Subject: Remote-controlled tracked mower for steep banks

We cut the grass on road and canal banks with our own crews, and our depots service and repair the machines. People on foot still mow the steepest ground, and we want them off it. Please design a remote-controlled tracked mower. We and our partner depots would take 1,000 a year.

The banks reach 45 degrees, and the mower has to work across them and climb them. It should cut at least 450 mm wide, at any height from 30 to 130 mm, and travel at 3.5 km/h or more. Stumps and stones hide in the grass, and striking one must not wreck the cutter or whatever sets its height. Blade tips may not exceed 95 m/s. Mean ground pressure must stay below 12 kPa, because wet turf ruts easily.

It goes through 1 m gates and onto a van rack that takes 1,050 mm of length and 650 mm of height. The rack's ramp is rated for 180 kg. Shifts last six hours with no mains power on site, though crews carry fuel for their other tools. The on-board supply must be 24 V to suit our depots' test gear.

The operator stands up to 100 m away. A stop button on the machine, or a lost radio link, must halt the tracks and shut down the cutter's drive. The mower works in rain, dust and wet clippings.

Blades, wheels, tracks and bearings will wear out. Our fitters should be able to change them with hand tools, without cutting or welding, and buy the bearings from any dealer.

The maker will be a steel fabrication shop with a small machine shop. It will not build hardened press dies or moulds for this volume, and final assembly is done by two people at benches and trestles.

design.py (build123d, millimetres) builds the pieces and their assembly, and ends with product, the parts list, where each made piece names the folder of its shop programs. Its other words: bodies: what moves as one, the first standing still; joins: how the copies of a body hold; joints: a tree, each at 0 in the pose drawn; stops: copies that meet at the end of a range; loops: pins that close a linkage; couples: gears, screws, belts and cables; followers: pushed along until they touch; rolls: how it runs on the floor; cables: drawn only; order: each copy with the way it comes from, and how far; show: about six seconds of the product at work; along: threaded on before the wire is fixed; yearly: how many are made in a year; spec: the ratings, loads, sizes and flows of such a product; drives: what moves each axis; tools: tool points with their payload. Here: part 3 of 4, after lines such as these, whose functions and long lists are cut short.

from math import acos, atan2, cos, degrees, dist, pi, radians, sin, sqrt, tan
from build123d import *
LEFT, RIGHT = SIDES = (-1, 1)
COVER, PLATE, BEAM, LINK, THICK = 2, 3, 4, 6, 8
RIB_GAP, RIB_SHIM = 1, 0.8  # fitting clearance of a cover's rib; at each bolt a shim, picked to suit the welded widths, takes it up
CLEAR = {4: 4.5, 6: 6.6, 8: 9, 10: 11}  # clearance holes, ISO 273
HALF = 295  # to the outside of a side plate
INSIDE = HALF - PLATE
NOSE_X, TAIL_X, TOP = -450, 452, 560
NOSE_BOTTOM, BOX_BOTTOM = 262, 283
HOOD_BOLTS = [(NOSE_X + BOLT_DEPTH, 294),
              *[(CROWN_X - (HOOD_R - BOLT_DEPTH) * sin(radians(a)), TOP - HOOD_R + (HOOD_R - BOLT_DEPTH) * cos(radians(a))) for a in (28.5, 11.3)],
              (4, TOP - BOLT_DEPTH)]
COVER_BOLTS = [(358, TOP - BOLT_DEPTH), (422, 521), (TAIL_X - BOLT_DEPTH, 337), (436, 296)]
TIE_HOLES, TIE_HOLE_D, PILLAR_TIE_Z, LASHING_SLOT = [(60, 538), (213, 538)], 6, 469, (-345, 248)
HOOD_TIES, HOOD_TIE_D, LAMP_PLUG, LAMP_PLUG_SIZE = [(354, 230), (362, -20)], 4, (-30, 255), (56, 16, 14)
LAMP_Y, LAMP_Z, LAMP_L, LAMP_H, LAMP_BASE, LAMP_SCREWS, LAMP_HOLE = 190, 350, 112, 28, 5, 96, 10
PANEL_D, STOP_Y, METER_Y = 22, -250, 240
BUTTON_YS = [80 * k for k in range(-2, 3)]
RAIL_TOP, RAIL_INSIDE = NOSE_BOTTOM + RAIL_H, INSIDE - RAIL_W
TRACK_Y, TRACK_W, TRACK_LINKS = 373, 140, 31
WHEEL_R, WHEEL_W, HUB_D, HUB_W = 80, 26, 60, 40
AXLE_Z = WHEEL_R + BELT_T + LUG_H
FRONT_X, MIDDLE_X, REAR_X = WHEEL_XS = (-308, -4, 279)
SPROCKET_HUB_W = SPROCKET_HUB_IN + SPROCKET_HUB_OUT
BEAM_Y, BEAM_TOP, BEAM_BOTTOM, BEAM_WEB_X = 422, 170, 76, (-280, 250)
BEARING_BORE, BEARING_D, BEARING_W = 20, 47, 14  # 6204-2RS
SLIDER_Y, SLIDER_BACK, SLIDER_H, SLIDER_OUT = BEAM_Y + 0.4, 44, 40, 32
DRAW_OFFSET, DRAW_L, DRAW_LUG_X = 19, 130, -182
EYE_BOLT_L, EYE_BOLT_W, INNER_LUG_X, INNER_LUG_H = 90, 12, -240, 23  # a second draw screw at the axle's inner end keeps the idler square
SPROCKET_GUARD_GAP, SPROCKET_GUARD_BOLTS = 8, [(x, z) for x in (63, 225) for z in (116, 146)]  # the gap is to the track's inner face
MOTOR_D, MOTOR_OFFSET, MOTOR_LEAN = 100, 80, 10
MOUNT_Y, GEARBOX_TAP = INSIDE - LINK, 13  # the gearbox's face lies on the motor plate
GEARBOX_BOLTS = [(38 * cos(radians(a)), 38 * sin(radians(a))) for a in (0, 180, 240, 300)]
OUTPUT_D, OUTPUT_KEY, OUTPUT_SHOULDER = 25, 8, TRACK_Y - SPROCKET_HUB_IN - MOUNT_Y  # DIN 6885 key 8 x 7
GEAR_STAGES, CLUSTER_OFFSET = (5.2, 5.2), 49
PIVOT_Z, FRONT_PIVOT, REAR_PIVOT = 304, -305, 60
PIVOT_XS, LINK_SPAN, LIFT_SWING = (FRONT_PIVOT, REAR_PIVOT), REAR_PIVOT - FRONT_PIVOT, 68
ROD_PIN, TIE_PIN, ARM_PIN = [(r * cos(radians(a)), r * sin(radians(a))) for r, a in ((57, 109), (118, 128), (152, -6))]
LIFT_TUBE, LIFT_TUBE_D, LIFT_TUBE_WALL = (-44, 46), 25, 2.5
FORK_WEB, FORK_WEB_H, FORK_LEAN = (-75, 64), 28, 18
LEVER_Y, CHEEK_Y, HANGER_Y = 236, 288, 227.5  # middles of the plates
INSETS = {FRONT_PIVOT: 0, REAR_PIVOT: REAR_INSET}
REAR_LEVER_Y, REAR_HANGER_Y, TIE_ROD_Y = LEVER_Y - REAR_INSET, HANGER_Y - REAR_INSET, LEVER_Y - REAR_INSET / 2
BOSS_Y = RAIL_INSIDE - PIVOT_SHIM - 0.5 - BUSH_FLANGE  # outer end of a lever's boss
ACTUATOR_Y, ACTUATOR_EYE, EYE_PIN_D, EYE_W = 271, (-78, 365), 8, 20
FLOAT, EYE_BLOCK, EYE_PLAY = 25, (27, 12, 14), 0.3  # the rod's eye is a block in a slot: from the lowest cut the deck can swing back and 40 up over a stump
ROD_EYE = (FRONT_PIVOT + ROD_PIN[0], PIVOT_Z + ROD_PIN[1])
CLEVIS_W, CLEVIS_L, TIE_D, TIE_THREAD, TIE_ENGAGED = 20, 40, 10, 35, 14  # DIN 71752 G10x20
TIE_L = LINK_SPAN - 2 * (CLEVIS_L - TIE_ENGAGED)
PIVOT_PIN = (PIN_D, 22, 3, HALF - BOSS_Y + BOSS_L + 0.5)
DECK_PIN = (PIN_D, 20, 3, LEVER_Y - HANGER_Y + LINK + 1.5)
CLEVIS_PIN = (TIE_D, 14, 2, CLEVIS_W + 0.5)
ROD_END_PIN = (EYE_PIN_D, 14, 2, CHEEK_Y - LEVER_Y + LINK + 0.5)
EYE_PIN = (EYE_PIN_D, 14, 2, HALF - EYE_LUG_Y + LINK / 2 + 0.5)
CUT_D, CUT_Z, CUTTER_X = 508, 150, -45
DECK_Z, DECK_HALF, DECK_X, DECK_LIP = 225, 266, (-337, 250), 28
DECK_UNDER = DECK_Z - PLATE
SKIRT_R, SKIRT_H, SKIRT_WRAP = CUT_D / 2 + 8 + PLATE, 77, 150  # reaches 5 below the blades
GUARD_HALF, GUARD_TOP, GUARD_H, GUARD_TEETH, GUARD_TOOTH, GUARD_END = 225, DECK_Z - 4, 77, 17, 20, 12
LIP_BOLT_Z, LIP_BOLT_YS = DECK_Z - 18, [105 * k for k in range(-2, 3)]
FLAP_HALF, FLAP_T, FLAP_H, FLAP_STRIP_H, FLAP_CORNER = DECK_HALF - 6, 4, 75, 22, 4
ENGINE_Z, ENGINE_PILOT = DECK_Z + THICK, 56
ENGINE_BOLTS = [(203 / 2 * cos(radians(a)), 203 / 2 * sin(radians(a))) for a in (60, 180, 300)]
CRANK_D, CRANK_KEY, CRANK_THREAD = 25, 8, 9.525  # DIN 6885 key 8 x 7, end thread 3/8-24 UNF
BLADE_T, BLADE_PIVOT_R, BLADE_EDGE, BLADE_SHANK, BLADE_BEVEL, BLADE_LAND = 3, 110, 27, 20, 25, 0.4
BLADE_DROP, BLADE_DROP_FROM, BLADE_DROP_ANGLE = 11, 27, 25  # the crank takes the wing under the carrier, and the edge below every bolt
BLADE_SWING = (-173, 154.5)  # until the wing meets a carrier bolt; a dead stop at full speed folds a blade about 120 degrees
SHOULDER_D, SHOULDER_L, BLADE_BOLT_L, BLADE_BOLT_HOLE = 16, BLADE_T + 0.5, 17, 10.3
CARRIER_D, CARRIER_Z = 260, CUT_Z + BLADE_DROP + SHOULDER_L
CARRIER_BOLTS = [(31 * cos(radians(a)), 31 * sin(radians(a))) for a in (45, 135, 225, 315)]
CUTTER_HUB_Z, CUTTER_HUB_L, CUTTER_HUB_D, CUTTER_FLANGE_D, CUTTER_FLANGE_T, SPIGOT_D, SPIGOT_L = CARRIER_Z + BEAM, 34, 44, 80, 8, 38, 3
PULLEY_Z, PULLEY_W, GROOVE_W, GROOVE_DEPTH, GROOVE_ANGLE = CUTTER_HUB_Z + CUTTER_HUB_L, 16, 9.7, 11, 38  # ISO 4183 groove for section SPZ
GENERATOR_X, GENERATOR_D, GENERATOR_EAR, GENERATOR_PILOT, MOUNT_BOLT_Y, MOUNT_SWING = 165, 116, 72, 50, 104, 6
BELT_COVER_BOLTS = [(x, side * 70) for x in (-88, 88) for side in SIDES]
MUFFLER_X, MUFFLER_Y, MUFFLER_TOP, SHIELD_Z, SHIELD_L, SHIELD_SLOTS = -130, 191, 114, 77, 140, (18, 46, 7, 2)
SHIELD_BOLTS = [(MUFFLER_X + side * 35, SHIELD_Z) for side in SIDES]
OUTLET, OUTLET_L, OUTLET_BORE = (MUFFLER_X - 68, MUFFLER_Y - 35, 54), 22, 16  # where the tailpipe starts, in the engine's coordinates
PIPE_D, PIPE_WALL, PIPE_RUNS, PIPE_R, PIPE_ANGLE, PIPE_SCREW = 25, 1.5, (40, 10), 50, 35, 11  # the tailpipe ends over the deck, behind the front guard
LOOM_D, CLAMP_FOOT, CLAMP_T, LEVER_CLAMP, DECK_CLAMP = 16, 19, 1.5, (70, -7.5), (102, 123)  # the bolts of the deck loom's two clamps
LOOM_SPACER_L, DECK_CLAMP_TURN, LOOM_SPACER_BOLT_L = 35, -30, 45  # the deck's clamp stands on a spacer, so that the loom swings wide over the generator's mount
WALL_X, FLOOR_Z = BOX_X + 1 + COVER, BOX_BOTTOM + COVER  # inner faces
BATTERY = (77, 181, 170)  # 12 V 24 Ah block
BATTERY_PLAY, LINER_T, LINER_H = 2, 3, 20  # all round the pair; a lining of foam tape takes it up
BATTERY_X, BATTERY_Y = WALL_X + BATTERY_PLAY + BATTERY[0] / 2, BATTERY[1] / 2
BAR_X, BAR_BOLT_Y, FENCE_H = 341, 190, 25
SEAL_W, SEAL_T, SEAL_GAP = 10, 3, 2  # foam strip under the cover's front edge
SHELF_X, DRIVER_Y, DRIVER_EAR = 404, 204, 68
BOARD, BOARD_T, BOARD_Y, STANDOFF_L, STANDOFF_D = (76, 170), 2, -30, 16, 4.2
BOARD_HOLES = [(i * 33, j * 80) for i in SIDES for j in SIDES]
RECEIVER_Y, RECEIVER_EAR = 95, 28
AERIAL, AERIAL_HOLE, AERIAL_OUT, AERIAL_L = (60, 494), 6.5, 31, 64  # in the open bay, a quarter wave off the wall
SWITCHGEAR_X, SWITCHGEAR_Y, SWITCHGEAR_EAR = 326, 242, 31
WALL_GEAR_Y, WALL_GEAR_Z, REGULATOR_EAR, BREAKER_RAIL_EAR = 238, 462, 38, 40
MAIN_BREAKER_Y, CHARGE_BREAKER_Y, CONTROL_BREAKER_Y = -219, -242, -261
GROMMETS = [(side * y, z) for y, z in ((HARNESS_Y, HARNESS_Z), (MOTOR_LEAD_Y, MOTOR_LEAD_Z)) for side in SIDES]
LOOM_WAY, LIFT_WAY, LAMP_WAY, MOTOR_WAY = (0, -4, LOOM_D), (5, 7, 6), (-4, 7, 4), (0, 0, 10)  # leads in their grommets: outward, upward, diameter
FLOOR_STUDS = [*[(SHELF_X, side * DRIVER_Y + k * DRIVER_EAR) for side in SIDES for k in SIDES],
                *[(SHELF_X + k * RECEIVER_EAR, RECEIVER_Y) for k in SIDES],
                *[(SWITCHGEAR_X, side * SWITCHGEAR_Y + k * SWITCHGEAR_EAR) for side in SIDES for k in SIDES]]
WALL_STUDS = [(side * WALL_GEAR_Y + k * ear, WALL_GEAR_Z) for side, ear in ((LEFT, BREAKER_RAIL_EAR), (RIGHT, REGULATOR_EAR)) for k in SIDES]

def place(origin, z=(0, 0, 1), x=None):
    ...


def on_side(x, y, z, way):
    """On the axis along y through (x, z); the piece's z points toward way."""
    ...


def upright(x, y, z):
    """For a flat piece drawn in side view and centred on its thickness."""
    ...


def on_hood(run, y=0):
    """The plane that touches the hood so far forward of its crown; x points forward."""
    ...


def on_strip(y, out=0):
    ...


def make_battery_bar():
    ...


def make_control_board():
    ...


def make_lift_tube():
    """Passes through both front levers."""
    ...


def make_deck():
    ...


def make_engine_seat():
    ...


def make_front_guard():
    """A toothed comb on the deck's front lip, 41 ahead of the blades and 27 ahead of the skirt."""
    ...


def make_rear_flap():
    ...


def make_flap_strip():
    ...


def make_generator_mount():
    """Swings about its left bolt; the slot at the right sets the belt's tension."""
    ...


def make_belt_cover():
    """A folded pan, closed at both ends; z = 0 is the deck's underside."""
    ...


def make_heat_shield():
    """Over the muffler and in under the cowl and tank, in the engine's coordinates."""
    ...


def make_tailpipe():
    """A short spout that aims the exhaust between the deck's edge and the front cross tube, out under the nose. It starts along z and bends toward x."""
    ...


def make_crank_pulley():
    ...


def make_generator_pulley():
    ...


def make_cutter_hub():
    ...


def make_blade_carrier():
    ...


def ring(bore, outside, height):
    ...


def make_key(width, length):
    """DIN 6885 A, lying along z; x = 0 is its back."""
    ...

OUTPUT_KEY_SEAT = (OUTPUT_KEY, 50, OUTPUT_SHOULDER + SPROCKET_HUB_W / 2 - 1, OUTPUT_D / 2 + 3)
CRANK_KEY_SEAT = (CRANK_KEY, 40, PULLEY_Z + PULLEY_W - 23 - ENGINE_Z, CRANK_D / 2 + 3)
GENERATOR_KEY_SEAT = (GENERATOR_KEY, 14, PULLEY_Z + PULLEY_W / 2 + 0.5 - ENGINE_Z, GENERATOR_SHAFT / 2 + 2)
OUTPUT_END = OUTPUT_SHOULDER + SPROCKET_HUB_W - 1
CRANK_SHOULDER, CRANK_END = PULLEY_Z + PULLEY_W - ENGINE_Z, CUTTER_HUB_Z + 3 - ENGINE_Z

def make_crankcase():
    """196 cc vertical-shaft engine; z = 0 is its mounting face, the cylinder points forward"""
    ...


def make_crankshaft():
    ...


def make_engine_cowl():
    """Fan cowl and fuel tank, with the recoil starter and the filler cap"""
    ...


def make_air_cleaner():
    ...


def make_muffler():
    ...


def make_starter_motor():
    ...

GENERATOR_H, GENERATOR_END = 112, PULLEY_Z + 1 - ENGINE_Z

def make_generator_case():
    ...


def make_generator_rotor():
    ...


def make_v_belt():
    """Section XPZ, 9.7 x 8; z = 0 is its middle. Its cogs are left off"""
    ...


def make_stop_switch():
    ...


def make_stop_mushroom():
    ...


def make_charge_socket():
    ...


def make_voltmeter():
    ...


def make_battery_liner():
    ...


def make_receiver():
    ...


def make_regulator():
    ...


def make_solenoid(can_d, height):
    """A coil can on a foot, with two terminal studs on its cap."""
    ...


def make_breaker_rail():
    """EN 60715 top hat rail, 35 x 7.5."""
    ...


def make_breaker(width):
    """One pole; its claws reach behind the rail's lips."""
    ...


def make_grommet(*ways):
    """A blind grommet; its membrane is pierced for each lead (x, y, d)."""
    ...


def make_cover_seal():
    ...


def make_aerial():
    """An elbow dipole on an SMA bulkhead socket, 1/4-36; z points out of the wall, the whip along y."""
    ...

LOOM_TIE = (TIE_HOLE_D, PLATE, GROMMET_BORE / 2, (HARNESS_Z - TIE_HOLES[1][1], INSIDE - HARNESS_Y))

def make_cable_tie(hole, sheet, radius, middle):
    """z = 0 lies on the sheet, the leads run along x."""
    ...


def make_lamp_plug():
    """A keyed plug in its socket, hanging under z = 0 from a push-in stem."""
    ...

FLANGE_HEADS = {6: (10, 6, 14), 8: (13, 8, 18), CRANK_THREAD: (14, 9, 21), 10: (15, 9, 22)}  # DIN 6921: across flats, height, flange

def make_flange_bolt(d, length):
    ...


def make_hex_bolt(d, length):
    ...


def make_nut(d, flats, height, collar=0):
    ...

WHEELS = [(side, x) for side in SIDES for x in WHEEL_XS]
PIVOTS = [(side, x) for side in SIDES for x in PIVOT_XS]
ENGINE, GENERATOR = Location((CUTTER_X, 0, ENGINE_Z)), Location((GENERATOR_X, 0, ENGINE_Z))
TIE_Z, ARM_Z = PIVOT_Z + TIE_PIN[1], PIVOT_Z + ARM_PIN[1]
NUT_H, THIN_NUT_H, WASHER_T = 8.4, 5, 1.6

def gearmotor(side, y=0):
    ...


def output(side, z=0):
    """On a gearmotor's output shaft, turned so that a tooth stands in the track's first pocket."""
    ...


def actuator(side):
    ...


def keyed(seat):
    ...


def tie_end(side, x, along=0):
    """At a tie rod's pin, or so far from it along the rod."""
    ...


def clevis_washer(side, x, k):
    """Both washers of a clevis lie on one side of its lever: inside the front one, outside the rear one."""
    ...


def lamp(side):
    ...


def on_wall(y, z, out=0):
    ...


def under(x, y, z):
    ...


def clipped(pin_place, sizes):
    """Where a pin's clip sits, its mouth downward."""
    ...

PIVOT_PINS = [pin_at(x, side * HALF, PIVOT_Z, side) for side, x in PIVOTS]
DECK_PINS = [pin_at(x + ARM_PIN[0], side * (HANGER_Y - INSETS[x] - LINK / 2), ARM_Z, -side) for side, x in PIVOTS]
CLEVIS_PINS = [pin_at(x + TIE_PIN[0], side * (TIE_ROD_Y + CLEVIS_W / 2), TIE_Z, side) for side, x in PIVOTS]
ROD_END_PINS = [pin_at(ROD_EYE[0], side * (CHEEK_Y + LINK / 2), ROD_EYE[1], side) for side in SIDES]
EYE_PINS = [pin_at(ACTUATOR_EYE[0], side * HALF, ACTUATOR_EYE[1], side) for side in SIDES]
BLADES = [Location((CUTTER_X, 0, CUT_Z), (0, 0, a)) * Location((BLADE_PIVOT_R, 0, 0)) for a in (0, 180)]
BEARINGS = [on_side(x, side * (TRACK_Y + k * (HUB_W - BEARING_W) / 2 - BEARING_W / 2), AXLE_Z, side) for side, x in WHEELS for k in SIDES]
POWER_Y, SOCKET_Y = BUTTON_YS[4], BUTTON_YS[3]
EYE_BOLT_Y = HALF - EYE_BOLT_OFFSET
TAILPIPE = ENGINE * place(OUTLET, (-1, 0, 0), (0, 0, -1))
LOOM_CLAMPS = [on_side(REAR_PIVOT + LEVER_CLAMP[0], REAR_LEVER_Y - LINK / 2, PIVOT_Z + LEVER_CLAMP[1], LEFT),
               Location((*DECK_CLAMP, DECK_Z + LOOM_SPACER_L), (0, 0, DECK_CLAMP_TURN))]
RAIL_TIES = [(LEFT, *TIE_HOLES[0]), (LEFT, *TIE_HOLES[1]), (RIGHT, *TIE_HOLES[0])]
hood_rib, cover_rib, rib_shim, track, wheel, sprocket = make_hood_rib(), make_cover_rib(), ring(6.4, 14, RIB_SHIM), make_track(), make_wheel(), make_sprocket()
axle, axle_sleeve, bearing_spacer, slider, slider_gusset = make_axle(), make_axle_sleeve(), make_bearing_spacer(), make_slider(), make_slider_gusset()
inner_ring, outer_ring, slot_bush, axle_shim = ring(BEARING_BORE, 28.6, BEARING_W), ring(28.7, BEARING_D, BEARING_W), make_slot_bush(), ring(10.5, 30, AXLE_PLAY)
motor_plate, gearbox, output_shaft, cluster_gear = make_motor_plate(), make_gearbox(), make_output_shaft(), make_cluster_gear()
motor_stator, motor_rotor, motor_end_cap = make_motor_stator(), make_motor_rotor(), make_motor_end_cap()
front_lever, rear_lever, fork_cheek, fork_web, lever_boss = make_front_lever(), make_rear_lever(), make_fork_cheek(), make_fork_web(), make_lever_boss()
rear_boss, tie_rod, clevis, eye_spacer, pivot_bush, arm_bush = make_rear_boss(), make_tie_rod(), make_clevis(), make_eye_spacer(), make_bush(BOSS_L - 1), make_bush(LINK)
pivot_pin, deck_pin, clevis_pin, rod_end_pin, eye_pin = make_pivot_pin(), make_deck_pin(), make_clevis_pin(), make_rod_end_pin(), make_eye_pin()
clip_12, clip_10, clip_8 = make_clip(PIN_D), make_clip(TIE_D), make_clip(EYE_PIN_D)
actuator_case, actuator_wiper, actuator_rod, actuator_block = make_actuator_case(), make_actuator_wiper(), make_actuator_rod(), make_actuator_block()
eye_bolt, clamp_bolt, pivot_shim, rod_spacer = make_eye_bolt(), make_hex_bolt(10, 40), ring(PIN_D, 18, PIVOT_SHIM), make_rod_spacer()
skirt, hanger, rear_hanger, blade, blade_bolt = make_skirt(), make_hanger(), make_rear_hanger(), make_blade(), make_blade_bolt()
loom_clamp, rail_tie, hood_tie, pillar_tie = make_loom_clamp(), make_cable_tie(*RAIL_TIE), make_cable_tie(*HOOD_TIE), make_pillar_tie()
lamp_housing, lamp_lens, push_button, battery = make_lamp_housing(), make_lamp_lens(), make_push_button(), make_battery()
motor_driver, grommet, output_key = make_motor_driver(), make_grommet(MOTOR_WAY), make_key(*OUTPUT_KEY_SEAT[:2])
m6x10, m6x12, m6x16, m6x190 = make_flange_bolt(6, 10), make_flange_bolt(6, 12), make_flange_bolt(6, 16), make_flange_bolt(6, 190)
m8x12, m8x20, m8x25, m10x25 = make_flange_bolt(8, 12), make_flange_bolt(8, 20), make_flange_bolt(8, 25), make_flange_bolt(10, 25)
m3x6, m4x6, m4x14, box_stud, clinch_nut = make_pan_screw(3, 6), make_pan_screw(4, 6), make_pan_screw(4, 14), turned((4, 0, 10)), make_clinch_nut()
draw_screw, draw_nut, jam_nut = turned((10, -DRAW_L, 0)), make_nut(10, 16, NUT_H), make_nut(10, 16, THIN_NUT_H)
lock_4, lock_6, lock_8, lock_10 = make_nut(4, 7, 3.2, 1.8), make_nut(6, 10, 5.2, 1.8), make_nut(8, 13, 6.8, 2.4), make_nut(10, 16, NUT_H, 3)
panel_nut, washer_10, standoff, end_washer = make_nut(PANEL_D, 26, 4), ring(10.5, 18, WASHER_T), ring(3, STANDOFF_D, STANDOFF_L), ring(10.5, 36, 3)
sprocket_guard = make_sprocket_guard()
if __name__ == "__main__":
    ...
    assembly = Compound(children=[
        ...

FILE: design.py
        *[on_side(x, side * HALF, z, side) * m6x10 for bolts in (HOOD_BOLTS, COVER_BOLTS) for side in SIDES for x, z in bolts],  # Cover bolt
        *[on_side(x, side * (INSIDE - RIB_GAP), z, side) * rib_shim for bolts in (HOOD_BOLTS, COVER_BOLTS) for side in SIDES for x, z in bolts],  # Rib shim
        *[lamp(side) * lamp_housing for side in SIDES],  # Lamp housing
        *[lamp(side) * lamp_lens for side in SIDES],  # Lamp lens

        *[lamp(side) * Location((k * LAMP_SCREWS / 2, 0, LAMP_BASE)) * m4x14 for side in SIDES for k in SIDES],  # Lamp screw
        *[lamp(side) * under(k * LAMP_SCREWS / 2, 0, -COVER) * lock_4 for side in SIDES for k in SIDES],  # Lamp nut
        Location((*LAMP_PLUG, TOP - COVER)) * make_lamp_plug(),  # Lamp plug-1
        *[on_hood(s, y).location * under(0, 0, -COVER) * Rot(0, 0, a) * hood_tie for (s, y), a in zip(HOOD_TIES, (0, 90))],  # Hood tie
        Location((WALL_X + 3 + SEAL_W / 2, 0, TOP - COVER - SEAL_GAP)) * make_cover_seal(),  # Cover seal-1
        on_strip(STOP_Y).location * make_stop_switch(),  # Stop switch-1
        on_strip(STOP_Y).location * make_stop_mushroom(),  # Stop mushroom-1
        *[on_strip(y).location * push_button for y in BUTTON_YS[:3]],  # Push button
        on_strip(POWER_Y).location * push_button,  # Power switch-1
        on_strip(SOCKET_Y).location * make_charge_socket(),  # Charge socket-1
        on_strip(METER_Y).location * make_voltmeter(),  # Voltmeter-1
        *[on_strip(y, -COVER - 4).location * panel_nut for y in (STOP_Y, *BUTTON_YS, METER_Y)],  # Panel nut
        # undercarriage
        *[Location((0, side * TRACK_Y, 0)) * track for side in SIDES],  # Track
        *[on_side(x, side * TRACK_Y, AXLE_Z, side) * wheel for side, x in WHEELS],  # Wheel
        *[at * inner_ring for at in BEARINGS],  # Bearing inner ring
        *[at * outer_ring for at in BEARINGS],  # Bearing outer ring
        *[on_side(x, side * (TRACK_Y - HUB_W / 2 + BEARING_W), AXLE_Z, side) * bearing_spacer for side, x in WHEELS],  # Bearing spacer
        *[on_side(x, side * (HALF + BEAM), AXLE_Z, side) * axle for side, x in WHEELS],  # Axle
        *[on_side(x, side * (TRACK_Y + HUB_W / 2), AXLE_Z, side) * axle_sleeve for side, x in WHEELS],  # Axle sleeve
        *[on_side(x, side * (BEAM_Y - BEAM), AXLE_Z, -side) * axle_shim for side, x in WHEELS if x != FRONT_X],  # Axle shim
        *[on_side(x, side * (SLIDER_Y + BEAM if x == FRONT_X else BEAM_Y), AXLE_Z, side) * m10x25 for side, x in WHEELS],  # Axle bolt
        *[on_side(x, side * HALF, AXLE_Z, -side) * m10x25 for side, x in WHEELS if x != FRONT_X],  # Axle bolt
        *[on_side(FRONT_X, side * y, AXLE_Z, -side) * slot_bush for y in (SLIDER_Y, HALF) for side in SIDES],  # Slot bush
        *[place((FRONT_X, side * EYE_BOLT_Y, AXLE_Z), (1, 0, 0), (0, 0, 1)) * eye_bolt for side in SIDES],  # Eye bolt
        *[place((INNER_LUG_X, side * EYE_BOLT_Y, AXLE_Z), (-1, 0, 0), (0, 0, 1)) * lock_10 for side in SIDES],  # Inner nut
        *[on_side(FRONT_X, side * (EYE_BOLT_Y - EYE_BOLT_W / 2), AXLE_Z, -side) * clamp_bolt for side in SIDES],  # Clamp bolt
        *[on_side(FRONT_X, side * SLIDER_Y, AXLE_Z, side) * slider for side in SIDES],  # Slider
        *[place((FRONT_X, side * SLIDER_Y, AXLE_Z + (SLIDER_H + BEAM) / 2), (0, 0, side)) * slider_gusset for side in SIDES],  # Slider gusset
        *[place((FRONT_X + SLIDER_BACK - BEAM - 2, side * (SLIDER_Y + DRAW_OFFSET), AXLE_Z), (-1, 0, 0)) * draw_screw for side in SIDES],  # Draw screw
        *[place((DRAW_LUG_X + (1 + k) * LINK / 2, side * (SLIDER_Y + DRAW_OFFSET), AXLE_Z), (k, 0, 0)) * draw_nut for side in SIDES for k in SIDES],  # Draw nut
        # track drives
        *[gearmotor(side) * gearbox for side in SIDES],  # Gearbox
        *[gearmotor(side, MOTOR_OFFSET) * motor_stator for side in SIDES],  # Motor stator
        *[gearmotor(side, MOTOR_OFFSET) * motor_end_cap for side in SIDES],  # Motor brake cap
        *[gearmotor(side, MOTOR_OFFSET) * motor_rotor for side in SIDES],  # Motor rotor
        *[gearmotor(side, CLUSTER_OFFSET) * cluster_gear for side in SIDES],  # Cluster gear
        *[output(side) * output_shaft for side in SIDES],  # Output shaft
        *[gearmotor(side) * Location((x, y, LINK + PLATE)) * m8x20 for side in SIDES for x, y in GEARBOX_BOLTS],  # Gearbox bolt
        *[output(side) * keyed(OUTPUT_KEY_SEAT) * output_key for side in SIDES],  # Sprocket key
        *[output(side, TRACK_Y - MOUNT_Y) * sprocket for side in SIDES],  # Sprocket
        *[output(side, OUTPUT_SHOULDER + SPROCKET_HUB_W) * end_washer for side in SIDES],  # End washer
        *[output(side, OUTPUT_SHOULDER + SPROCKET_HUB_W + 3) * m10x25 for side in SIDES],  # End bolt
        *[upright(0, side * (BEAM_Y + PLATE / 2), 0) * sprocket_guard for side in SIDES],  # Sprocket guard
        *[on_side(x, side * (BEAM_Y - BEAM), z, -side) * clinch_nut for side in SIDES for x, z in SPROCKET_GUARD_BOLTS],  # Beam nut
        *[on_side(x, side * (BEAM_Y + PLATE), z, side) * m6x12 for side in SIDES for x, z in SPROCKET_GUARD_BOLTS],  # Sprocket guard bolt
        # deck lift
        *[upright(FRONT_PIVOT, side * LEVER_Y, PIVOT_Z) * front_lever for side in SIDES],  # Front lever
        *[upright(REAR_PIVOT, side * REAR_LEVER_Y, PIVOT_Z) * rear_lever for side in SIDES],  # Rear lever
        *[upright(FRONT_PIVOT, side * CHEEK_Y, PIVOT_Z) * fork_cheek for side in SIDES],  # Fork cheek
        *[Location((FRONT_PIVOT + FORK_WEB[0], side * (CHEEK_Y + LEVER_Y) / 2, PIVOT_Z + FORK_WEB[1]), (0, FORK_LEAN, 0)) * Plane.YZ.location * fork_web for side in SIDES],  # Fork web
        place((FRONT_PIVOT + LIFT_TUBE[0], 0, PIVOT_Z + LIFT_TUBE[1]), (0, 1, 0), (0, 0, -1)) * make_lift_tube(),  # Lift tube-1
        *[on_side(FRONT_PIVOT, side * BOSS_Y, PIVOT_Z, -side) * lever_boss for side in SIDES],  # Lever boss
        *[on_side(REAR_PIVOT, side * BOSS_Y, PIVOT_Z, -side) * rear_boss for side in SIDES],  # Rear boss
        *[on_side(x, side * BOSS_Y, PIVOT_Z, side) * pivot_bush for side, x in PIVOTS],  # Pivot bush
        *[on_side(x + ARM_PIN[0], side * (LEVER_Y - INSETS[x] - LINK / 2), ARM_Z, -side) * arm_bush for side, x in PIVOTS],  # Arm bush
        *[on_side(x, side * (RAIL_INSIDE - 0.25), PIVOT_Z, -side) * pivot_shim for side, x in PIVOTS],  # Pivot shim
        *[at * pivot_pin for at in PIVOT_PINS],  # Pivot pin
        *[clipped(at, PIVOT_PIN) * clip_12 for at in PIVOT_PINS],  # Pivot clip
        *[at * deck_pin for at in DECK_PINS],  # Deck pin
        *[clipped(at, DECK_PIN) * clip_12 for at in DECK_PINS],  # Deck clip
        *[tie_end(side, FRONT_PIVOT, CLEVIS_L - TIE_ENGAGED) * tie_rod for side in SIDES],  # Tie rod
        *[tie_end(side, x) * clevis for side, x in PIVOTS],  # Clevis
        *[tie_end(side, x, CLEVIS_L) * jam_nut for side, x in PIVOTS],  # Jam nut
        *[clevis_washer(side, x, k) * washer_10 for side, x in PIVOTS for k in range(2)],  # Clevis washer
        *[at * clevis_pin for at in CLEVIS_PINS],  # Clevis pin
        *[clipped(at, CLEVIS_PIN) * clip_10 for at in CLEVIS_PINS],  # Clevis clip
        *[actuator(side) * actuator_case for side in SIDES],  # Actuator case
        *[actuator(side) * actuator_wiper for side in SIDES],  # Actuator wiper
        *[actuator(side) * actuator_rod for side in SIDES],  # Actuator rod
        *[actuator(side) * actuator_block for side in SIDES],  # Actuator block
        *[at * eye_pin for at in EYE_PINS],  # Eye pin
        *[at * rod_end_pin for at in ROD_END_PINS],  # Rod end pin
        *[clipped(at, sizes) * clip_8 for pins, sizes in ((EYE_PINS, EYE_PIN), (ROD_END_PINS, ROD_END_PIN)) for at in pins],  # Eye clip
        *[on_side(ACTUATOR_EYE[0], side * (ACTUATOR_Y + EYE_W / 2 + 0.25), ACTUATOR_EYE[1], side) * eye_spacer for side in SIDES],  # Eye spacer
        *[on_side(ROD_EYE[0], side * (ACTUATOR_Y - EYE_BLOCK[0] / 2 - 0.25), ROD_EYE[1], -side) * rod_spacer for side in SIDES],  # Rod spacer
        # deck
        Location((0, 0, 0)) * make_deck(),  # Deck-1
        *[place((CUTTER_X, 0, DECK_UNDER - SKIRT_H / 2), (0, 0, side)) * skirt for side in SIDES],  # Skirt
        *[upright(FRONT_PIVOT + ARM_PIN[0], side * HANGER_Y, ARM_Z) * hanger for side in SIDES],  # Hanger
        *[upright(REAR_PIVOT + ARM_PIN[0], side * REAR_HANGER_Y, ARM_Z) * rear_hanger for side in SIDES],  # Rear hanger
        Location((CUTTER_X, 0, DECK_Z + THICK / 2)) * make_engine_seat(),  # Engine seat-1
        place((DECK_X[0] - PLATE / 2, 0, GUARD_TOP), (1, 0, 0)) * make_front_guard(),  # Front guard-1
        *[place((DECK_X[0] - PLATE, y, LIP_BOLT_Z), (-1, 0, 0)) * m6x12 for y in LIP_BOLT_YS],  # Guard bolt
        place((DECK_X[1] + FLAP_T / 2, 0, LIP_BOLT_Z), (1, 0, 0)) * make_rear_flap(),  # Rear flap-1
        place((DECK_X[1] + FLAP_T + COVER / 2, 0, LIP_BOLT_Z), (1, 0, 0)) * make_flap_strip(),  # Flap strip-1
        *[place((DECK_X[1] + FLAP_T + COVER, y, LIP_BOLT_Z), (1, 0, 0)) * m6x16 for y in LIP_BOLT_YS],  # Flap bolt
        Location((0, 0, DECK_UNDER)) * make_belt_cover(),  # Belt cover-1
        *[under(x, y, DECK_UNDER - COVER) * m6x10 for x, y in BELT_COVER_BOLTS],  # Shield bolt
        *[place((x + way * PLATE, y, LIP_BOLT_Z), (way, 0, 0)) * clinch_nut for x, way in zip(DECK_X, (1, -1)) for y in LIP_BOLT_YS],  # Clinch nut
        *[Location((x, y, DECK_Z)) * clinch_nut for x, y in BELT_COVER_BOLTS],  # Clinch nut
        under(*DECK_CLAMP, DECK_UNDER) * clinch_nut,  # Clinch nut-15
        Location((*DECK_CLAMP, DECK_Z)) * ring(CLEAR[6], 15, LOOM_SPACER_L),  # Loom spacer-1
        *[at * loom_clamp for at in LOOM_CLAMPS],  # Loom clamp
        LOOM_CLAMPS[0] * Location((0, 0, CLAMP_T)) * m6x10,  # Loom bolt-1
        LOOM_CLAMPS[1] * Location((0, 0, CLAMP_T)) * make_flange_bolt(6, LOOM_SPACER_BOLT_L),  # Loom spacer bolt-1
        # engine and generator
        ENGINE * make_crankcase(),  # Engine crankcase-1
        ENGINE * make_engine_cowl(),  # Engine cowl-1
        ENGINE * make_air_cleaner(),  # Air cleaner-1
        ENGINE * make_muffler(),  # Muffler-1
        ENGINE * make_starter_motor(),  # Starter motor-1
        ENGINE * make_crankshaft(),  # Crankshaft-1
        ENGINE * make_heat_shield(),  # Heat shield-1
        *[ENGINE * on_side(x, MUFFLER_Y + 6 + COVER, z, 1) * m6x10 for x, z in SHIELD_BOLTS],  # Shield bolt
        TAILPIPE * make_tailpipe(),  # Tailpipe-1
        *[TAILPIPE * on_side(0, side * PIPE_D / 2, PIPE_SCREW, side) * m4x6 for side in SIDES],  # Pipe screw
        *[under(CUTTER_X + x, y, DECK_UNDER) * m8x25 for x, y in ENGINE_BOLTS],  # Engine bolt
        Location((GENERATOR_X, 0, DECK_Z + THICK / 2)) * make_generator_mount(),  # Generator mount-1
        *[under(GENERATOR_X, side * MOUNT_BOLT_Y, DECK_UNDER) * m8x25 for side in SIDES],  # Mount bolt
        *[Location((GENERATOR_X, side * MOUNT_BOLT_Y, ENGINE_Z)) * lock_8 for side in SIDES],  # Mount nut
        GENERATOR * make_generator_case(),  # Generator case-1
        GENERATOR * make_generator_rotor(),  # Generator rotor-1
        *[GENERATOR * Location((0, side * GENERATOR_EAR, 10)) * m8x20 for side in SIDES],  # Generator bolt
        GENERATOR * keyed(GENERATOR_KEY_SEAT) * make_key(*GENERATOR_KEY_SEAT[:2]),  # Generator key-1
        Location((GENERATOR_X, 0, PULLEY_Z)) * make_generator_pulley(),  # Generator pulley-1
        under(GENERATOR_X, 0, PULLEY_Z) * ring(8.4, 28, 3),  # Pulley washer-1
        under(GENERATOR_X, 0, PULLEY_Z - 3) * make_hex_bolt(8, 20),  # Pulley bolt-1
        Location((CUTTER_X, 0, PULLEY_Z + PULLEY_W / 2)) * make_v_belt(),  # V-belt-1
        # cutter
        ENGINE * keyed(CRANK_KEY_SEAT) * make_key(*CRANK_KEY_SEAT[:2]),  # Crank key-1
        Location((CUTTER_X, 0, PULLEY_Z)) * make_crank_pulley(),  # Crank pulley-1
        Location((CUTTER_X, 0, CUTTER_HUB_Z)) * make_cutter_hub(),  # Cutter hub-1
        under(CUTTER_X, 0, CUTTER_HUB_Z - SPIGOT_L) * ring(10, 36, 3),  # Crank washer-1
        under(CUTTER_X, 0, CUTTER_HUB_Z - SPIGOT_L - 3) * make_flange_bolt(CRANK_THREAD, 32),  # Crank bolt-1
        Location((CUTTER_X, 0, CARRIER_Z + BEAM / 2)) * make_blade_carrier(),  # Blade carrier-1
        *[under(CUTTER_X + x, y, CARRIER_Z) * m8x12 for x, y in CARRIER_BOLTS],  # Carrier bolt
        *[at * blade for at in BLADES],  # Blade
        *[at * under(0, 0, BLADE_DROP) * blade_bolt for at in BLADES],  # Blade bolt
        *[at * Location((0, 0, CARRIER_Z + BEAM - CUT_Z)) * lock_10 for at in BLADES],  # Blade nut
        # rear box
        *[Location((BATTERY_X, side * BATTERY_Y, FLOOR_Z)) * battery for side in SIDES],  # Battery
        Location((BATTERY_X, 0, FLOOR_Z + FENCE_H - LINER_H)) * make_battery_liner(),  # Battery liner-1
        Location((BAR_X, 0, FLOOR_Z + BATTERY[2] + LINK / 2)) * make_battery_bar(),  # Battery bar-1
        *[under(BAR_X, side * BAR_BOLT_Y, BOX_BOTTOM) * m6x190 for side in SIDES],  # Battery bolt
        *[Location((BAR_X, side * BAR_BOLT_Y, FLOOR_Z + BATTERY[2] + LINK)) * lock_6 for side in SIDES],  # Battery nut
        *[Location((SHELF_X, side * DRIVER_Y, FLOOR_Z), (0, 0, 90)) * motor_driver for side in SIDES],  # Motor driver
        Location((SHELF_X, RECEIVER_Y, FLOOR_Z)) * make_receiver(),  # Receiver-1
        Location((SWITCHGEAR_X, -SWITCHGEAR_Y, FLOOR_Z), (0, 0, 90)) * make_solenoid(46, 62),  # Contactor-1
        Location((SWITCHGEAR_X, SWITCHGEAR_Y, FLOOR_Z), (0, 0, 90)) * make_solenoid(40, 52),  # Starter solenoid-1
        on_wall(WALL_GEAR_Y, WALL_GEAR_Z) * make_regulator(),  # Regulator-1
        Location((BATTERY_X - 24, -BATTERY_Y - 75, FLOOR_Z + BATTERY[2])) * ring(17.4, 26, 10),  # Current sensor-1
        on_wall(-WALL_GEAR_Y, WALL_GEAR_Z) * make_breaker_rail(),  # Breaker rail-1
        on_wall(MAIN_BREAKER_Y, WALL_GEAR_Z) * make_breaker(27),  # Main breaker-1
        on_wall(CHARGE_BREAKER_Y, WALL_GEAR_Z) * make_breaker(18),  # Charge breaker-1
        on_wall(CONTROL_BREAKER_Y, WALL_GEAR_Z) * make_breaker(18),  # Control breaker-1
        *[Location((x, y, BOX_BOTTOM)) * box_stud for x, y in FLOOR_STUDS],  # Box stud
        *[on_wall(y, z, -COVER) * box_stud for y, z in WALL_STUDS],  # Box stud
        *[Location((x, y, FLOOR_Z + 2)) * lock_4 for x, y in FLOOR_STUDS],  # Box nut
        *[on_wall(y, z, 1 if y < 0 else 2) * lock_4 for y, z in WALL_STUDS],  # Box nut
        *[Location((SHELF_X + x, BOARD_Y + y, BOX_BOTTOM)) * standoff for x, y in BOARD_HOLES],  # Standoff
        Location((SHELF_X, BOARD_Y, BOX_BOTTOM + STANDOFF_L)) * make_control_board(),  # Control board-1
        *[Location((SHELF_X + x, BOARD_Y + y, BOX_BOTTOM + STANDOFF_L + BOARD_T)) * m3x6 for x, y in BOARD_HOLES],  # Board screw
        place((WALL_X - COVER, *AERIAL), (-1, 0, 0), (0, -1, 0)) * make_aerial(),  # Aerial-1
        on_wall(*AERIAL) * make_nut(6.35, 8, 2),  # Aerial nut-1
        # cable ways
        on_wall(*GROMMETS[0]) * make_grommet((-LIFT_WAY[0], *LIFT_WAY[1:])),  # Lift grommet-1
        on_wall(*GROMMETS[1]) * make_grommet(LOOM_WAY, LIFT_WAY, LAMP_WAY),  # Loom grommet-1
        *[on_wall(y, z) * grommet for y, z in GROMMETS[2:]],  # Grommet
        *[place((x, side * INSIDE, z), (0, -side, 0), (side, 0, 0)) * rail_tie for side, x, z in RAIL_TIES],  # Rail tie
        on_side(TIE_HOLES[1][0], INSIDE, TIE_HOLES[1][1], LEFT) * make_cable_tie(*LOOM_TIE),  # Loom tie-1
        *[place((0, side * HALF, PILLAR_TIE_Z), (0, 0, -side)) * pillar_tie for side in SIDES],  # Pillar tie
    ])


# ---------------------------------------------------------------- product

def copies(name, *numbers):
    return [f"{name}-{n}" for n in numbers]


def first(count, name):
    return copies(name, *range(1, count + 1))


def made(name, material, finish, **more):
    return {name: {"folder": name.lower().replace(" ", "_"), "material": material, "finish": finish, **more}}


def thread(d, pitch, start, end, male=False):
    return {"male": male, "d": d, "pitch": pitch, "from": list(start), "to": list(end)}


def unit(name, finish, material, grams, *threads):
    return {"bought": name, "finish": finish, "material": material, "grams": grams, **({"threads": list(threads)} if threads else {})}


def flange_bolt(d, length):
    grams = round(7.85e-3 * (pi / 4 * d * d * length + 0.9 * FLANGE_HEADS[d][0] ** 2 * FLANGE_HEADS[d][1]))
    return unit(f"DIN 6921 serrated flange bolt M{d}x{length}, 8.8", "zinc steel", "steel", grams, thread(d, {6: 1, 8: 1.25, 10: 1.5}[d], (0, 0, 0), (0, 0, -length), True))


RED, BLACK, ZINC = "#cc1222 paint", "black paint", "zinc steel"
S235, S355, DC01, BAR = "mild steel S235", "structural steel S355", "steel DC01", "free-cutting steel 11SMnPb30"
GEARMOTOR = "brushless motor 24 V 800 W with spur gearbox 27:1, Hall sensors and spring-applied brake"
ACTUATOR = "linear actuator 24 V 50 W 1500 N, 60 mm stroke, self-locking lead screw that holds 2500 N, limit switches, rod eye with 25 mm of free travel"
PETROL = "single-cylinder vertical-shaft petrol engine 196 cc 4 kW, with tank, muffler with spark arrester, normally closed 24 V fuel valve, 24 V starter motor and spring-applied flywheel brake of 6 N m with 24 V release magnet and ignition cut-out"
ALTERNATOR = "generator 28 V 1200 W"
LAMP = "LED lamp 24 V 6 W"
STOP = "emergency stop switch 22 mm, latching, normally closed, 24 V 5 A"
PANEL_THREAD = thread(PANEL_D, 1, (0, 0, 0), (0, 0, -14), True)

pieces = {}
for name in ("Left side plate", "Right side plate", "Frame rail", "Front cross tube", "Rear cross tube", "Left beam", "Right beam", "Beam gusset", "Draw lug", "Lug gusset",
             "Actuator lug", "Hood rib", "Cover rib", "Slider", "Slider gusset", "Rear lever", "Fork cheek", "Lift tube", "Lever boss", "Rear boss",
             "Motor plate", "Hood", "Deck", "Skirt", "Hanger", "Rear hanger", "Engine seat", "Frame post", "Beam diaphragm", "Inner lug", "Stop peg"):
    pieces |= made(name, S235, RED)
for name in ("Front lever", "Fork web"):
    pieces |= made(name, S355, RED)
for name in ("Rod end pin", "Eye pin"):
    pieces |= made(name, "alloy steel 42CrMo4", ZINC)
for name in ("Rear cover", "Box tray", "Battery fence"):
    pieces |= made(name, DC01, RED)
for name in ("Generator mount", "Battery bar", "Front guard", "Sprocket guard"):
    pieces |= made(name, S235, BLACK)
for name in ("Belt cover", "Flap strip"):
    pieces |= made(name, DC01, BLACK)
for name in ("Axle sleeve", "Bearing spacer", "Eye spacer", "Rod spacer", "Slot bush"):
    pieces |= made(name, BAR, ZINC)
for name in ("Axle", "Pivot pin", "Deck pin", "Clevis pin", "Crank pulley", "Generator pulley", "Cutter hub"):
    pieces |= made(name, "steel C45", ZINC)
pieces |= {
    **made("Wheel", "cast iron", BLACK),
    **made("Sprocket", "ductile iron", BLACK),
    **made("Tie rod", S235, BLACK, threads=[thread(10, 1.5, (0, 0, 0), (0, 0, TIE_THREAD), True), thread(10, 1.5, (0, 0, TIE_L), (0, 0, TIE_L - TIE_THREAD), True)]),
    **made("Heat shield", DC01, ZINC),
    **made("Tailpipe", "stainless steel 304", "stainless steel"),
    **made("Rear flap", "rubber EPDM", "black rubber"),
    **made("Blade carrier", S355, BLACK),
    **made("Blade", "alloy steel 42CrMo4", "blackened steel"),
    **made("Control board", "FR4", "green plastic"),
    "Track": unit("rubber track 140 x 60 x 31 with steel cords and cores", "black rubber", "rubber", 9000),
    "Bearing inner ring": unit("sealed ball bearing 6204-2RS, 20 x 47 x 14", "steel", "steel", 36),
    "Bearing outer ring": unit("sealed ball bearing 6204-2RS, 20 x 47 x 14", "steel", "steel", 70),
    "Gearbox": unit(GEARMOTOR, "aluminium", "aluminium", 1500, *[thread(8, 1.25, (x, y, 0), (x, y, -GEARBOX_TAP)) for x, y in GEARBOX_BOLTS]),
    "Motor stator": unit(GEARMOTOR, BLACK, "steel", 2300),
    "Motor brake cap": unit(GEARMOTOR, "aluminium", "aluminium", 500),
    "Motor rotor": unit(GEARMOTOR, "steel", "steel", 1150),
    "Cluster gear": unit(GEARMOTOR, "steel", "steel", 180),
    "Output shaft": unit(GEARMOTOR, "steel", "steel", 950, thread(10, 1.5, (0, 0, OUTPUT_END), (0, 0, OUTPUT_END - 28))),
    "Actuator case": unit(ACTUATOR, "aluminium", "aluminium", 780),
    "Actuator wiper": unit(ACTUATOR, "black plastic", "PA6", 15),
    "Actuator rod": unit(ACTUATOR, "chrome", "stainless steel", 170),
    "Actuator block": unit(ACTUATOR, "bronze", "bronze", 20),
    "Engine crankcase": unit(PETROL, "aluminium", "aluminium", 6000, *[thread(8, 1.25, (x, y, 0), (x, y, 16)) for x, y in ENGINE_BOLTS]),
    "Engine cowl": unit(PETROL, "black plastic", "PP", 2200),
    "Air cleaner": unit(PETROL, "dark grey plastic", "PP", 800),
    "Muffler": unit(PETROL, "blackened steel", "steel", 900, *[thread(6, 1, (x, MUFFLER_Y + 6, z), (x, MUFFLER_Y - 8, z)) for x, z in SHIELD_BOLTS],
                    *[thread(4, 0.7, *[(OUTLET[0] - PIPE_SCREW, OUTLET[1] + side * r, OUTLET[2]) for r in (PIPE_D / 2 - PIPE_WALL, OUTLET_BORE / 2)]) for side in SIDES]),
    "Starter motor": unit(PETROL, ZINC, "steel", 1000),

    "Crankshaft": unit(PETROL, "steel", "steel", 4500, thread(CRANK_THREAD, 25.4 / 24, (0, 0, CRANK_END), (0, 0, CRANK_END + 32))),
    "Generator case": unit(ALTERNATOR, "aluminium", "aluminium", 2300),
    "Generator rotor": unit(ALTERNATOR, "steel", "steel", 1900, thread(8, 1.25, (0, 0, GENERATOR_END), (0, 0, GENERATOR_END + 22))),
    "V-belt": unit("cogged V-belt XPZ 662", "black rubber", "rubber", 40),
    "Clevis": unit("DIN 71752 clevis G10x20", "brass", "steel", 72, thread(10, 1.5, (0, 0, CLEVIS_L), (0, 0, 22))),
    "Pivot bush": unit("flanged bronze bush 12 x 14 x 20", "bronze", "bronze", 9),
    "Arm bush": unit("flanged bronze bush 12 x 14 x 7", "bronze", "bronze", 4),
    "Lamp housing": unit(LAMP, "black plastic", "ASA", 45),
    "Lamp lens": unit(LAMP, "#d8dde2 plastic", "PC", 10),
    "Stop switch": unit(STOP, "chrome", "brass", 40, PANEL_THREAD),
    "Stop mushroom": unit(STOP, "#d01010 plastic", "PC", 10),
    "Push button": unit("push button 22 mm, 24 V 5 A", "stainless steel", "stainless steel", 28, PANEL_THREAD),
    "Power switch": unit("latching push button 22 mm, 24 V 5 A", "stainless steel", "stainless steel", 28, PANEL_THREAD),
    "Charge socket": unit("charge socket 22 mm with cap, 30 V 10 A", "black plastic", "PA6", 18, PANEL_THREAD),
    "Voltmeter": unit("panel voltmeter 22 mm, 8 to 60 V", "black plastic", "PC", 25, PANEL_THREAD),
    "Panel nut": unit("panel nut M22x1", ZINC, "steel", 6, thread(PANEL_D, 1, (0, 0, 0), (0, 0, 4))),
    "Battery": unit("sealed lead-acid battery 12 V 24 Ah, rated for 6 A charging", "dark grey plastic", "ABS", 6600),
    "Motor driver": unit("brushless motor driver 24 V 40 A, 90 A peak, with brake output", "aluminium", "aluminium", 420),
    "Receiver": unit("radio receiver 2.4 GHz, 6 channels, 5 V, with aerial socket", "black plastic", "ABS", 20),
    "Aerial": unit("elbow aerial 2.4 GHz on an SMA bulkhead socket", "black plastic", "ABS", 12, thread(6.35, 25.4 / 36, (0, 0, 0), (0, 0, -10), True)),
    "Aerial nut": unit("SMA nut 1/4-36", "brass", "brass", 0.5, thread(6.35, 25.4 / 36, (0, 0, 0), (0, 0, 2))),
    "Contactor": unit("DC contactor 24 V 200 A", "black plastic", "steel", 380),
    "Starter solenoid": unit("starter solenoid 24 V coil, 150 A", "brass", "steel", 220),
    "Regulator": unit("charging regulator 28 V 45 A, with a sensor input that holds the batteries' own charging current to 6 A", "aluminium", "aluminium", 250),
    "Current sensor": unit("ring current sensor for a battery pole, with self-adhesive foot", "black plastic", "PA6", 15),
    "Breaker rail": unit("top hat rail 35 x 7.5 x 96, EN 60715", ZINC, "steel", 32),
    "Main breaker": unit("DC circuit breaker 24 V 100 A, for 35 mm rail", "white plastic", "PA6", 160),
    "Charge breaker": unit("DC circuit breaker 24 V 63 A, for 35 mm rail", "white plastic", "PA6", 110),
    "Control breaker": unit("DC circuit breaker 24 V 10 A, for 35 mm rail", "white plastic", "PA6", 100),
    **{name: unit("blind rubber grommet for a 32 mm hole", "black rubber", "rubber", 5) for name in ("Grommet", "Lift grommet", "Loom grommet")},
    "Cover seal": unit("self-adhesive EPDM foam strip 10 x 3", "black rubber", "foam", 3),
    "Battery liner": unit("self-adhesive EPDM foam tape 20 x 3", "black rubber", "foam", 8),
    "Loom clamp": unit("DIN 3016 lined P-clip 16 mm", ZINC, "steel", 12),
    "Loom spacer": unit(f"steel spacer sleeve for M6, 6.6 x 15 x {LOOM_SPACER_L}", ZINC, "steel", 39),
    "Loom spacer bolt": flange_bolt(6, LOOM_SPACER_BOLT_L),
    "Rail tie": unit("push-in cable tie for a 6 mm hole", "black plastic", "PA6", 1),
    "Loom tie": unit("push-in cable tie for a 6 mm hole", "black plastic", "PA6", 1),
    "Hood tie": unit("push-in cable tie for a 4 mm hole", "black plastic", "PA6", 1),
    "Pillar tie": unit("cable tie 4 mm", "black plastic", "PA6", 0.5),
    "Lamp plug": unit("sealed two-pole plug and socket with a push-in mount", "black plastic", "PA6", 12),
    "Eye bolt": unit(f"DIN 444 eye bolt M10x{EYE_BOLT_L}, threaded to the eye", ZINC, "steel", 68, thread(10, 1.5, (0, 0, 12), (0, 0, EYE_BOLT_L), True)),
    "Rib shim": unit("self-adhesive shim washer 6.4 x 14 x 0.8, from a set of 0.2 to 2", "stainless steel", "stainless steel", 0.8),
    "Pivot shim": unit("DIN 988 shim 12 x 18 x 1.5, from a set of 0.5 to 2", ZINC, "steel", 1.7),
    "Sprocket key": unit("DIN 6885 key 8x7x50", "steel", "steel", 21),
    "Crank key": unit("DIN 6885 key 8x7x40", "steel", "steel", 17),
    "Generator key": unit("DIN 6885 key 5x5x14", "steel", "steel", 3),
    "Clevis washer": unit("ISO 7092 washer 10.5 x 18 x 1.6", ZINC, "steel", 2),
    "Axle shim": unit("shim washer 10.5 x 30 x 0.5, from a set of 0.1 to 1", ZINC, "steel", 2.4),
    "End washer": unit("shaft end washer 10.5 x 36 x 3", ZINC, "steel", 22),
    "Pulley washer": unit("shaft end washer 8.4 x 28 x 3", ZINC, "steel", 13),
    "Crank washer": unit("shaft end washer 10 x 36 x 3", ZINC, "steel", 22),
    "Crank bolt": unit("serrated flange bolt 3/8-24 UNF x 1 1/4, grade 8", ZINC, "steel", 32, thread(CRANK_THREAD, 25.4 / 24, (0, 0, 0), (0, 0, -32), True)),
    "Blade bolt": unit(f"hardened shoulder bolt 16 x 3.5, M10x{BLADE_BOLT_L}, 10.9", "blackened steel", "steel", 36, thread(10, 1.5, (0, 0, -SHOULDER_L), (0, 0, -SHOULDER_L - BLADE_BOLT_L), True)),
    "Draw screw": {"bought": f"ROD M10x{DRAW_L}", "finish": "blackened steel"},
    "Cover bolt": flange_bolt(6, 10), "Shield bolt": flange_bolt(6, 10), "Guard bolt": flange_bolt(6, 12), "Sprocket guard bolt": flange_bolt(6, 12), "Flap bolt": flange_bolt(6, 16), "Battery bolt": flange_bolt(6, 190),
    "Gearbox bolt": flange_bolt(8, 20), "Carrier bolt": flange_bolt(8, 12), "Generator bolt": flange_bolt(8, 20), "Loom bolt": flange_bolt(6, 10),
    "End bolt": flange_bolt(10, 25), "Engine bolt": flange_bolt(8, 25), "Mount bolt": flange_bolt(8, 25), "Axle bolt": flange_bolt(10, 25),
    **{name: {"bought": size} for name, size in {
        "Draw nut": "ISO4032 M10", "Jam nut": "ISO4035 M10", "Blade nut": "ISO7040 M10", "Mount nut": "ISO7040 M8",
        "Inner nut": "ISO7040 M10", "Clamp bolt": "ISO4017 M10x40", "Pulley bolt": "ISO4017 M8x20", "Pipe screw": "ISO7045 M4x6",
        "Battery nut": "ISO7040 M6", "Lamp nut": "ISO10511 M4", "Lamp screw": "ISO7045 M4x14", "Box nut": "ISO10511 M4", "Board screw": "ISO7045 M3x6",
        "Standoff": f"STANDOFF M3x{STANDOFF_L}", "Box stud": "STUD M4x10", "Clinch nut": "CLINCH M6", "Beam nut": "CLINCH M6",
        "Pivot clip": "DIN6799 9", "Deck clip": "DIN6799 9", "Clevis clip": "DIN6799 8", "Eye clip": "DIN6799 6"}.items()},
}

NAMED = (("left", LEFT, 1), ("right", RIGHT, 2))
WHEEL_NAMES = ("front idler", "middle roller", "rear idler")
X, Y, Z = (1, 0, 0), (0, 1, 0), (0, 0, 1)
back = lambda way: tuple(-v for v in way)


def hinge(name, on, moves, at, axis, **more):
    return {"name": name, "type": "hinge", "on": on, "moves": moves, "at": list(at), "axis": list(axis), **more}


def put(names, way=None, travel=0, **more):
    names = [names] if isinstance(names, str) else names
    return {"put": names, **({"from": list(way), "travel": travel} if way else {}), **more}


def group(name, steps, way, travel):
    return [{"group": name, "steps": steps}, put(f"@{name}", way, travel)]


HANGERS = [*first(2, "Hanger"), *first(2, "Rear hanger")]
BREAKERS = ("Main breaker-1", "Charge breaker-1", "Control breaker-1")
bodies = {
    "frame": ["Left side plate-1"],
    "front levers": [*first(2, "Front lever"), *first(2, "Fork cheek"), *first(2, "Fork web"), "Lift tube-1", *first(2, "Rod end pin"), *copies("Eye clip", 3, 4),
                     *first(2, "Rod spacer"), *first(2, "Lever boss"), *[c for name in ("Pivot bush", "Arm bush") for c in copies(name, 1, 3)]],
    "deck": ["Deck-1", *first(2, "Skirt"), *HANGERS, *copies("Deck pin", 1, 3), *copies("Deck clip", 1, 3), "Engine seat-1", "Front guard-1", "Rear flap-1", "Flap strip-1",
             "Belt cover-1", *first(5, "Guard bolt"), *first(5, "Flap bolt"), *first(6, "Shield bolt"), *first(15, "Clinch nut"), "Loom spacer-1", "Loom clamp-2", "Loom spacer bolt-1",
             "Engine crankcase-1", "Engine cowl-1", "Air cleaner-1", "Muffler-1", "Starter motor-1", "Heat shield-1", "Tailpipe-1", *first(2, "Pipe screw"), *first(3, "Engine bolt"),
             "Generator mount-1", *first(2, "Mount bolt"), *first(2, "Mount nut"), "Generator case-1", *first(2, "Generator bolt"), "V-belt-1"],
    "cutter": ["Crankshaft-1", "Crank key-1", "Crank pulley-1", "Cutter hub-1", "Crank washer-1", "Crank bolt-1", "Blade carrier-1", *first(4, "Carrier bolt"),
               *first(2, "Blade bolt"), *first(2, "Blade nut")],
    "generator rotor": ["Generator rotor-1", "Generator key-1", "Generator pulley-1", "Pulley washer-1", "Pulley bolt-1"],
    "blade 1": ["Blade-1"], "blade 2": ["Blade-2"],
}
ARM_X = FRONT_PIVOT + ARM_PIN[0]
DRAW_NUTS = (("draw nut", DRAW_LUG_X - NUT_H / 2, SLIDER_Y + DRAW_OFFSET, back(X), 21 * 360), ("lock nut", DRAW_LUG_X + LINK + NUT_H / 2, SLIDER_Y + DRAW_OFFSET, X, 7 * 360),
             ("inner nut", INNER_LUG_X - NUT_H / 2, EYE_BOLT_Y, back(X), 21 * 360))
joints = [
    hinge("lift", "frame", "front levers", (FRONT_PIVOT, -LEVER_Y, PIVOT_Z), Y, range=[0, LIFT_SWING]),
    hinge("deck hanger", "front levers", "deck", (ARM_X, -LEVER_Y, ARM_Z), Y),
    hinge("cutter", "deck", "cutter", (CUTTER_X, 0, ENGINE_Z + 20), back(Z)),
    hinge("generator", "deck", "generator rotor", (GENERATOR_X, 0, ENGINE_Z + 10), back(Z)),
    # the blades swing freely; running, each is pulled straight by 3 kN
    *[hinge(f"blade {n}", "cutter", f"blade {n}", (CUTTER_X + k * BLADE_PIVOT_R, 0, CUT_Z + BLADE_DROP + BLADE_T / 2), Z, range=list(BLADE_SWING), holds_by="load") for n, k in ((1, 1), (2, -1))],
]
loops, drives, followers = [], [], []
stops = [{"joint": "lift", "at": LIFT_SWING, "between": ["Front lever-1", "Stop peg-1"]},
         *[{"joint": f"blade {n}", "at": end, "between": [f"Blade-{n}", f"Carrier bolt-{k}"]} for n, bolts in ((1, (4, 1)), (2, (2, 3))) for end, k in zip(BLADE_SWING, bolts)]]
couples = [{"follows": "generator", "drive": "cutter", "between": ["Generator pulley-1", "Crank pulley-1"], "belt": "V-belt-1"}]
joins = [
    # MIG welds
    *[[plate, tube, "weld"] for plate in ("Left side plate-1", "Right side plate-1") for tube in ("Rear cross tube-1", "Box tray-1")],
    *[["Deck-1", part, "weld"] for part in (*first(2, "Skirt"), *HANGERS, "Engine seat-1")],
    ["Skirt-1", "Skirt-2", "weld"], ["Box tray-1", "Battery fence-1", "weld"],
    # self-clinching fasteners: the sheet flows into their undercuts
    *[[fastener, "Box tray-1", "press"] for fastener in (*first(4, "Standoff"), *first(14, "Box stud"))],
    *[[nut, "Deck-1", "press"] for nut in first(15, "Clinch nut")],
    *[[breaker, "Breaker rail-1", "snap"] for breaker in BREAKERS],
    ["Cover seal-1", "Box tray-1", "glue"], ["Battery liner-1", "Battery fence-1", "glue"], ["Current sensor-1", "Battery-1", "glue"],
    *[[f"Rib shim-{4 * k + j}", part, "glue"] for k, part in enumerate((*first(2, "Hood rib"), *first(2, "Cover rib"))) for j in range(1, 5)],
    *[[tie, "Hood-1", "snap"] for tie in (*first(2, "Hood tie"), "Lamp plug-1")],
    *[[tie, "Left side plate-1", "snap"] for tie in first(2, "Rail tie")],
    *[[tie, "Right side plate-1", "snap"] for tie in ("Rail tie-3", "Loom tie-1")],
    ["Pillar tie-1", "Left side plate-1", "tie"], ["Pillar tie-2", "Right side plate-1", "tie"],
    # within bought units: the lenses are bonded; a wiper cap sits on its spigot under four screws
    *[[f"Lamp lens-{n}", f"Lamp housing-{n}", "glue"] for n in (1, 2)],
    *[[f"Actuator wiper-{n}", f"Actuator case-{n}", "press"] for n in (1, 2)],
]
